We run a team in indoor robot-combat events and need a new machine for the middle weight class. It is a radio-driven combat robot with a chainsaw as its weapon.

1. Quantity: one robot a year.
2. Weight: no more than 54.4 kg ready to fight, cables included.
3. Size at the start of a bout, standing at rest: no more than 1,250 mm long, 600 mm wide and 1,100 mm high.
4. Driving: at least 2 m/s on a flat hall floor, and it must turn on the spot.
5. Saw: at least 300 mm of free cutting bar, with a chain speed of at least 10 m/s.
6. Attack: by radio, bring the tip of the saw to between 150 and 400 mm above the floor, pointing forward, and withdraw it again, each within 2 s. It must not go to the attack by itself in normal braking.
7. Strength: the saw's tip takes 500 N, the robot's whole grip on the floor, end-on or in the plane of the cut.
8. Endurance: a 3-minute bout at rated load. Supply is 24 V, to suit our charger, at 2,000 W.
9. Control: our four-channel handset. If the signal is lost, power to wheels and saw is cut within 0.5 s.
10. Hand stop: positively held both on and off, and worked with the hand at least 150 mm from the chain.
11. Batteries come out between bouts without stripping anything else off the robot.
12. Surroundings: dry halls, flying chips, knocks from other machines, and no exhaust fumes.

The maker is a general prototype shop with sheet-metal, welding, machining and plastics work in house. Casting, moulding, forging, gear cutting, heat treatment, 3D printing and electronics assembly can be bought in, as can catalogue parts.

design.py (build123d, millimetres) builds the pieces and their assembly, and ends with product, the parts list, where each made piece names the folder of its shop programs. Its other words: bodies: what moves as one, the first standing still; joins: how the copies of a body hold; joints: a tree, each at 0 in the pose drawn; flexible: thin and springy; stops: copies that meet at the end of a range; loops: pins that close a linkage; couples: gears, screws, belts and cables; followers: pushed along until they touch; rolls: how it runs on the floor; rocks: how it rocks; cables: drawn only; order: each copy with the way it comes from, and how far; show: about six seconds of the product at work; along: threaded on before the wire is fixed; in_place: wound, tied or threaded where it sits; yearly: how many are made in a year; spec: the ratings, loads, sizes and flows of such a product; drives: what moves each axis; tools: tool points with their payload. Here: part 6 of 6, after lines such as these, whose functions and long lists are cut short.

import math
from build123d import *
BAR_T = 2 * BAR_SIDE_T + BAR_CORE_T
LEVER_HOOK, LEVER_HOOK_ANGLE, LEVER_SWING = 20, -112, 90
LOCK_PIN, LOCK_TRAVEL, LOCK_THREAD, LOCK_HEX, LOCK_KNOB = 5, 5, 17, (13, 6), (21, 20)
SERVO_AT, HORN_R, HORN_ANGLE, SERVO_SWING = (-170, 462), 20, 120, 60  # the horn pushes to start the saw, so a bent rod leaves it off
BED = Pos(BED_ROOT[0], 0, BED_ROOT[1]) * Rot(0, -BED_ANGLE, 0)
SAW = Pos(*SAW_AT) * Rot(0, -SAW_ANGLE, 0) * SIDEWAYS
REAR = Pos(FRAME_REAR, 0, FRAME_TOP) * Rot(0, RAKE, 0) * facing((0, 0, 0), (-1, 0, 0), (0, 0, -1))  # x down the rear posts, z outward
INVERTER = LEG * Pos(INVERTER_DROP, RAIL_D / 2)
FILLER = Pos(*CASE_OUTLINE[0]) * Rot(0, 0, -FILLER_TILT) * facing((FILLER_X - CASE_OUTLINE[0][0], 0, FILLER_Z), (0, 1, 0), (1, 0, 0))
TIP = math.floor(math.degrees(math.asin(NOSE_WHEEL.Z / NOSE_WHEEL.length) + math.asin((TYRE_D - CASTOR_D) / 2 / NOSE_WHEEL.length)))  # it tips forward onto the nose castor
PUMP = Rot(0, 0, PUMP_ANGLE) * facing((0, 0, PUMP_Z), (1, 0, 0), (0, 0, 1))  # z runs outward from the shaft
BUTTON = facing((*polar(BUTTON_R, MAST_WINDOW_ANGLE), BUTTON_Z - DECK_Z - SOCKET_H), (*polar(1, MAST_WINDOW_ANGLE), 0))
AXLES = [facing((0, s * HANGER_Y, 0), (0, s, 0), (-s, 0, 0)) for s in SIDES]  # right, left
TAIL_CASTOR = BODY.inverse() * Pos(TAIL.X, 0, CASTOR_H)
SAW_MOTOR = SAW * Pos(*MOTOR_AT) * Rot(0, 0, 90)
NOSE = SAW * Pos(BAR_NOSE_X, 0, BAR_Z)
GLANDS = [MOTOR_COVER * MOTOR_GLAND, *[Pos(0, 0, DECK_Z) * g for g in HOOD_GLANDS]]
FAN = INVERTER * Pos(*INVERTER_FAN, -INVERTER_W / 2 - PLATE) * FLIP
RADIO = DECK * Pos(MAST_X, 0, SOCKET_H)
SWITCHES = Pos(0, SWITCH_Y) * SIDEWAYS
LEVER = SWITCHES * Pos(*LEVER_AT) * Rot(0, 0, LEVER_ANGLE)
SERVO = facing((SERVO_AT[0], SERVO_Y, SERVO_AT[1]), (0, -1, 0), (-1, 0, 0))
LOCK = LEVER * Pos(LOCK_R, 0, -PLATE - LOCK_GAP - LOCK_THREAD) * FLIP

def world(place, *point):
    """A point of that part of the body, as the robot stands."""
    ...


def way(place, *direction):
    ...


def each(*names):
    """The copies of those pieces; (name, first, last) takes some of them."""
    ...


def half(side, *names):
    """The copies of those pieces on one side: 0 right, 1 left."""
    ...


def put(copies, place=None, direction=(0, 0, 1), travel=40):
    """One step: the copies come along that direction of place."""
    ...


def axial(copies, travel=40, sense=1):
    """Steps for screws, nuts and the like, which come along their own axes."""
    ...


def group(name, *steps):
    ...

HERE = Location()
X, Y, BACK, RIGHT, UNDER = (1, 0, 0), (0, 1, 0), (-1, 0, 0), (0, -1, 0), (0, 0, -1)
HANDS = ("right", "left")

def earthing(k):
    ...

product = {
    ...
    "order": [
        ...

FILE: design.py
        group("saw",
              put(each("Gear case")), put(each("Front bearing outer ring", "Front bearing inner ring"), SAW, UNDER), put(each("Case dowel"), SAW, UNDER), put(each("Chain catcher"), SAW),
              group("saw shaft", put(each("Saw shaft")), *[put([copy], SAW, UNDER) for copy in each(("Friction disc", 1), "Saw gear", ("Friction disc", 2), "Clutch washer", "Clutch spring", "Clutch nut")],
                    put(each("Back bearing outer ring", "Back bearing inner ring"), SAW, UNDER)), put(["@saw shaft"], SAW, UNDER, 60), put(each("Oil pump body", "Oil pump plunger"), SAW * PUMP, travel=95), put(each("Case gasket"), SAW, UNDER),
              group("saw motor", put(each("Motor plate")), put(each("Shaft seal"), SAW),
                    put(each("Saw motor bridges", "Saw motor stator", "Saw motor coils", "Saw motor rotor"), SAW, UNDER), *axial(each("Saw motor screw")),
                    put(each("Pinion key"), SAW_MOTOR, X, 10), put(each("Pinion"), SAW), *axial(each("Pinion set screw"))),
              put(["@saw motor"], SAW, UNDER), *axial(each("Case screw", "Grease plug")),
              group("motor cover", put(each("Motor cover")), *axial(["Cable gland-1"]), {"put": ["Gland nut-1"], "path": [way(GLANDS[0], 0, 0, -15), way(SAW, 0, 0, 90)]}),
              put(["@motor cover"], SAW, UNDER, 130), *axial(each("Motor cover screw")), *axial(each("Cap seal")),
              group("oil cap", put(each("Oil cap")), put(each("Vent valve"), SAW * FILLER, UNDER)), put(["@oil cap"], SAW * FILLER),
              put(each("Bar stud", "Tension pin"), SAW), *axial(each("Tension screw")), put(each("Rim sprocket"), SAW), put(each("Sprocket washer"), SAW), put(each("Sprocket clip"), SAW, BACK, 16),
              group("guide bar", put(["Bar side-1"]), put(each("Bar core"), SAW), put(["Bar side-2"], SAW), put(each("Nose sprocket", "Nose hub"), SAW, X, 50), *axial(each("Nose rivet"))),
              put(["@guide bar"], SAW), {"put": each("Saw chain"), "in_place": "wound"}, put(each("Sprocket cover"), SAW), *axial(each("Bar nut"))),  # the chain is an endless loop, laid round the slack bar
        put(each("Saw foot"), BED), put(["@saw"], BED, travel=30), *axial(each("Foot screw")),
        *[put([f"{hand.title()} panel-1"], AXLES[k]) for k, hand in enumerate(HANDS)], *axial(each("Side screw")),
        group("deck",
              put(each("Deck")), *axial(each("Socket nut")), *axial(half(0, "Grommet")), put(each("Charge socket body", "Charge socket contacts"), HERE), put(each("Charge socket nut"), HERE, UNDER), *earthing(0),
              group("switches", put(each("Switch plate")), *earthing(1), put(each("Isolator case", "Isolator shaft", "Trigger switch body", "Trigger switch lever", "Soft start"), SWITCHES),
                    *axial(each("Isolator screw", "Trigger switch screw", "Soft start screw")),
                    put(each("Trigger"), SWITCHES), *axial(each("Trigger pivot"), 60), *axial(each("Pivot nut", "Trigger switch nut", "Soft start nut"))),
              put(["@switches"], HERE), put(each("Servo bracket"), HERE), *axial(each(("Fitting screw", 4, 7))), *axial(each(("Fitting nut", 4, 7))),
              group("lever", put(each("Lever")), *axial(each("Lever knob")), *axial(each("Knob screw"))), put(["@lever"], HERE, Y, 10), *axial(each("Lever washer")), *axial(each("Lever screw")),
              put(each("Lock nut"), LOCK), put(each("Lock body", "Lock pin"), LOCK),
              put(["Lever stop-1"], LEVER, RIGHT, 20), put(["Lever stop-2"], HERE, Y), *axial(each("Lever stop screw")), *axial(each("Lever stop nut"), 15),
              put(each("Servo case", "Servo output"), SERVO, travel=60), *axial(each("Servo screw")), *axial(each("Servo nut")),
              group("linkage", put(each("Trigger rod")), put(each("Servo horn"), HERE, Y, 20), *axial(each(("Rod nut", 1)), 10)), put(["@linkage"], HERE, RIGHT, 12),
              *axial(each("Horn screw", ("Rod nut", 2)), 10), put(each("Switch cover"), SWITCHES, travel=65), *axial(each("Switch cover screw")),
              put(["Foam pad-1"], HERE), put(each("Terminal strip", "Radio battery"), HERE), put(each("Mast socket"), HERE, travel=70), *axial(each("Socket screw")), put(each("Mast tab"), HERE, RIGHT),
              *[step for name in ("Fitting screw", "Fitting nut") for step in axial(each((name, 8, 10)))],
              group("hood", put(each("Hood")), *axial(each("Power lamp", ("Cable gland", 2, 3)), 20),
                    *[{"put": [nut], "path": [way(HERE, *move) for move in (*moves, (0, 0, -140))]}
                      for nut, *moves in (("Lamp nut-1", (0, 0, -50), (-100, 0, 0)), ("Gland nut-2", (0, 20, 0), (-85, 0, 0)), ("Gland nut-3", (20, 0, 0)))]),
              put(["@hood"], HERE, travel=110), *axial(each(("Fitting screw", 1, 3))), *axial(each(("Fitting nut", 1, 3))),
              group("radio box", put(each("Radio box")), {"put": each("Radio switch"), "path": [way(RADIO * BUTTON, 0, 0, -20), way(HERE, 0, 0, -70)]}, *axial(each("Radio switch nut")),
                    *axial(each("Radio lamp")), *axial(["Lamp nut-2"], 70)), put(["Foam pad-2"], HERE), put(each("Receiver"), HERE), put(["@radio box"], HERE), *axial(each("Radio box screw")),
              group("mast", put(each("Mast tube")), put(each("Mast head"), HERE), put(each("Mast cap"), HERE)), put(["@mast"], HERE, travel=140), *axial(each("Mast screw"))),
        put(["@deck"], HERE), *axial(each("Deck screw")), put(each("Rail saddle"), HERE),  # the deck's leads are plugged in through the open back
        group("rear panel", put(each("Rear panel")), *axial(half(1, "Grommet"))), put(["@rear panel"], REAR), put(each("Rail brace"), REAR), *axial(each("Rear screw")),
        group("inverter", put(each("Inverter case", "Inverter ends", "Inverter board", "Inverter plus pole", "Inverter minus pole", "Inverter outlet")), put(each("Fan frame", "Fan rotor"), FAN), put(each("Fan guard"), FAN),
              *axial(each("Fan screw")), *[step for k, hand in enumerate(HANDS) for step in (group(f"{hand} rail", put(half(k, "Top rail")), *axial(half(k, "Rail sleeve"))), put([f"@{hand} rail"], INVERTER, RIGHT))],
              *axial(each("Inverter screw", "Rail plug"))),
        {"put": ["@inverter"], "path": [way(HERE, 0, 0, 8), way(HERE, -130, 0, 0), way(HERE, 0, 0, 60)]}, *axial(each("Rail screw"), 70), *axial(each("Brace bolt"), 45), *axial(each("Brace nut"), 15),
        group("battery box", put(each("Battery box")), put(each("Box front"), HERE, X), put(each("Box back"), HERE, BACK), *axial(each("Plug stud"), sense=-1), put(each("Tail block"), HERE, UNDER),
              *axial(each("Tail block screw")), put(half(0, "Castor plate", "Castor fork", "Castor wheel"), TAIL_CASTOR, UNDER), *axial(each("Castor bolt"), 14), put(each("Battery pad"), HERE, travel=180),
              *[put([battery], HERE, travel=180) for battery in each("Battery")], *axial(each("Main fuse", "Pole nut")), put(["Battery plug-1"], HERE, BACK), *axial(each("Plug nut"))),
        {"put": ["@battery box"], "path": [way(HERE, 0, 0, -90), way(HERE, -300, 0, 0)]}, *axial(each("Box screw")), put(["Battery plug-2"], HERE, RIGHT),
    ],
    "show": [
        {"move": {"roll": 400}, "seconds": 1.2},
        {"move": {"servo": SERVO_SWING, "rock": TIP}, "seconds": 1},
        {"move": {"saw": 3600}, "seconds": 1.5, "steady": True},
        {"move": {"servo": 0, "rock": 0}, "seconds": 1},
        {"move": {"roll": 0}, "seconds": 1},
        {"move": {"lock": LOCK_TRAVEL}, "seconds": 0.4},
        {"move": {"isolator": LEVER_SWING}, "seconds": 0.8},
        {"move": {"lock": 0}, "seconds": 0.4},
    ],
    "spec": {"size": [1096, 538, 981], "grams": 50000, "volts": 24, "watts": 2000,
             # The tyres' whole grip on the bar's nose, along the bar and across it
             "loads": [{"on": "Bar side-2", "newtons": 500, "way": way(SAW, *direction), "at": world(NOSE, 0, 0, BAR_T / 2)} for direction in (BACK, Y)]},
}
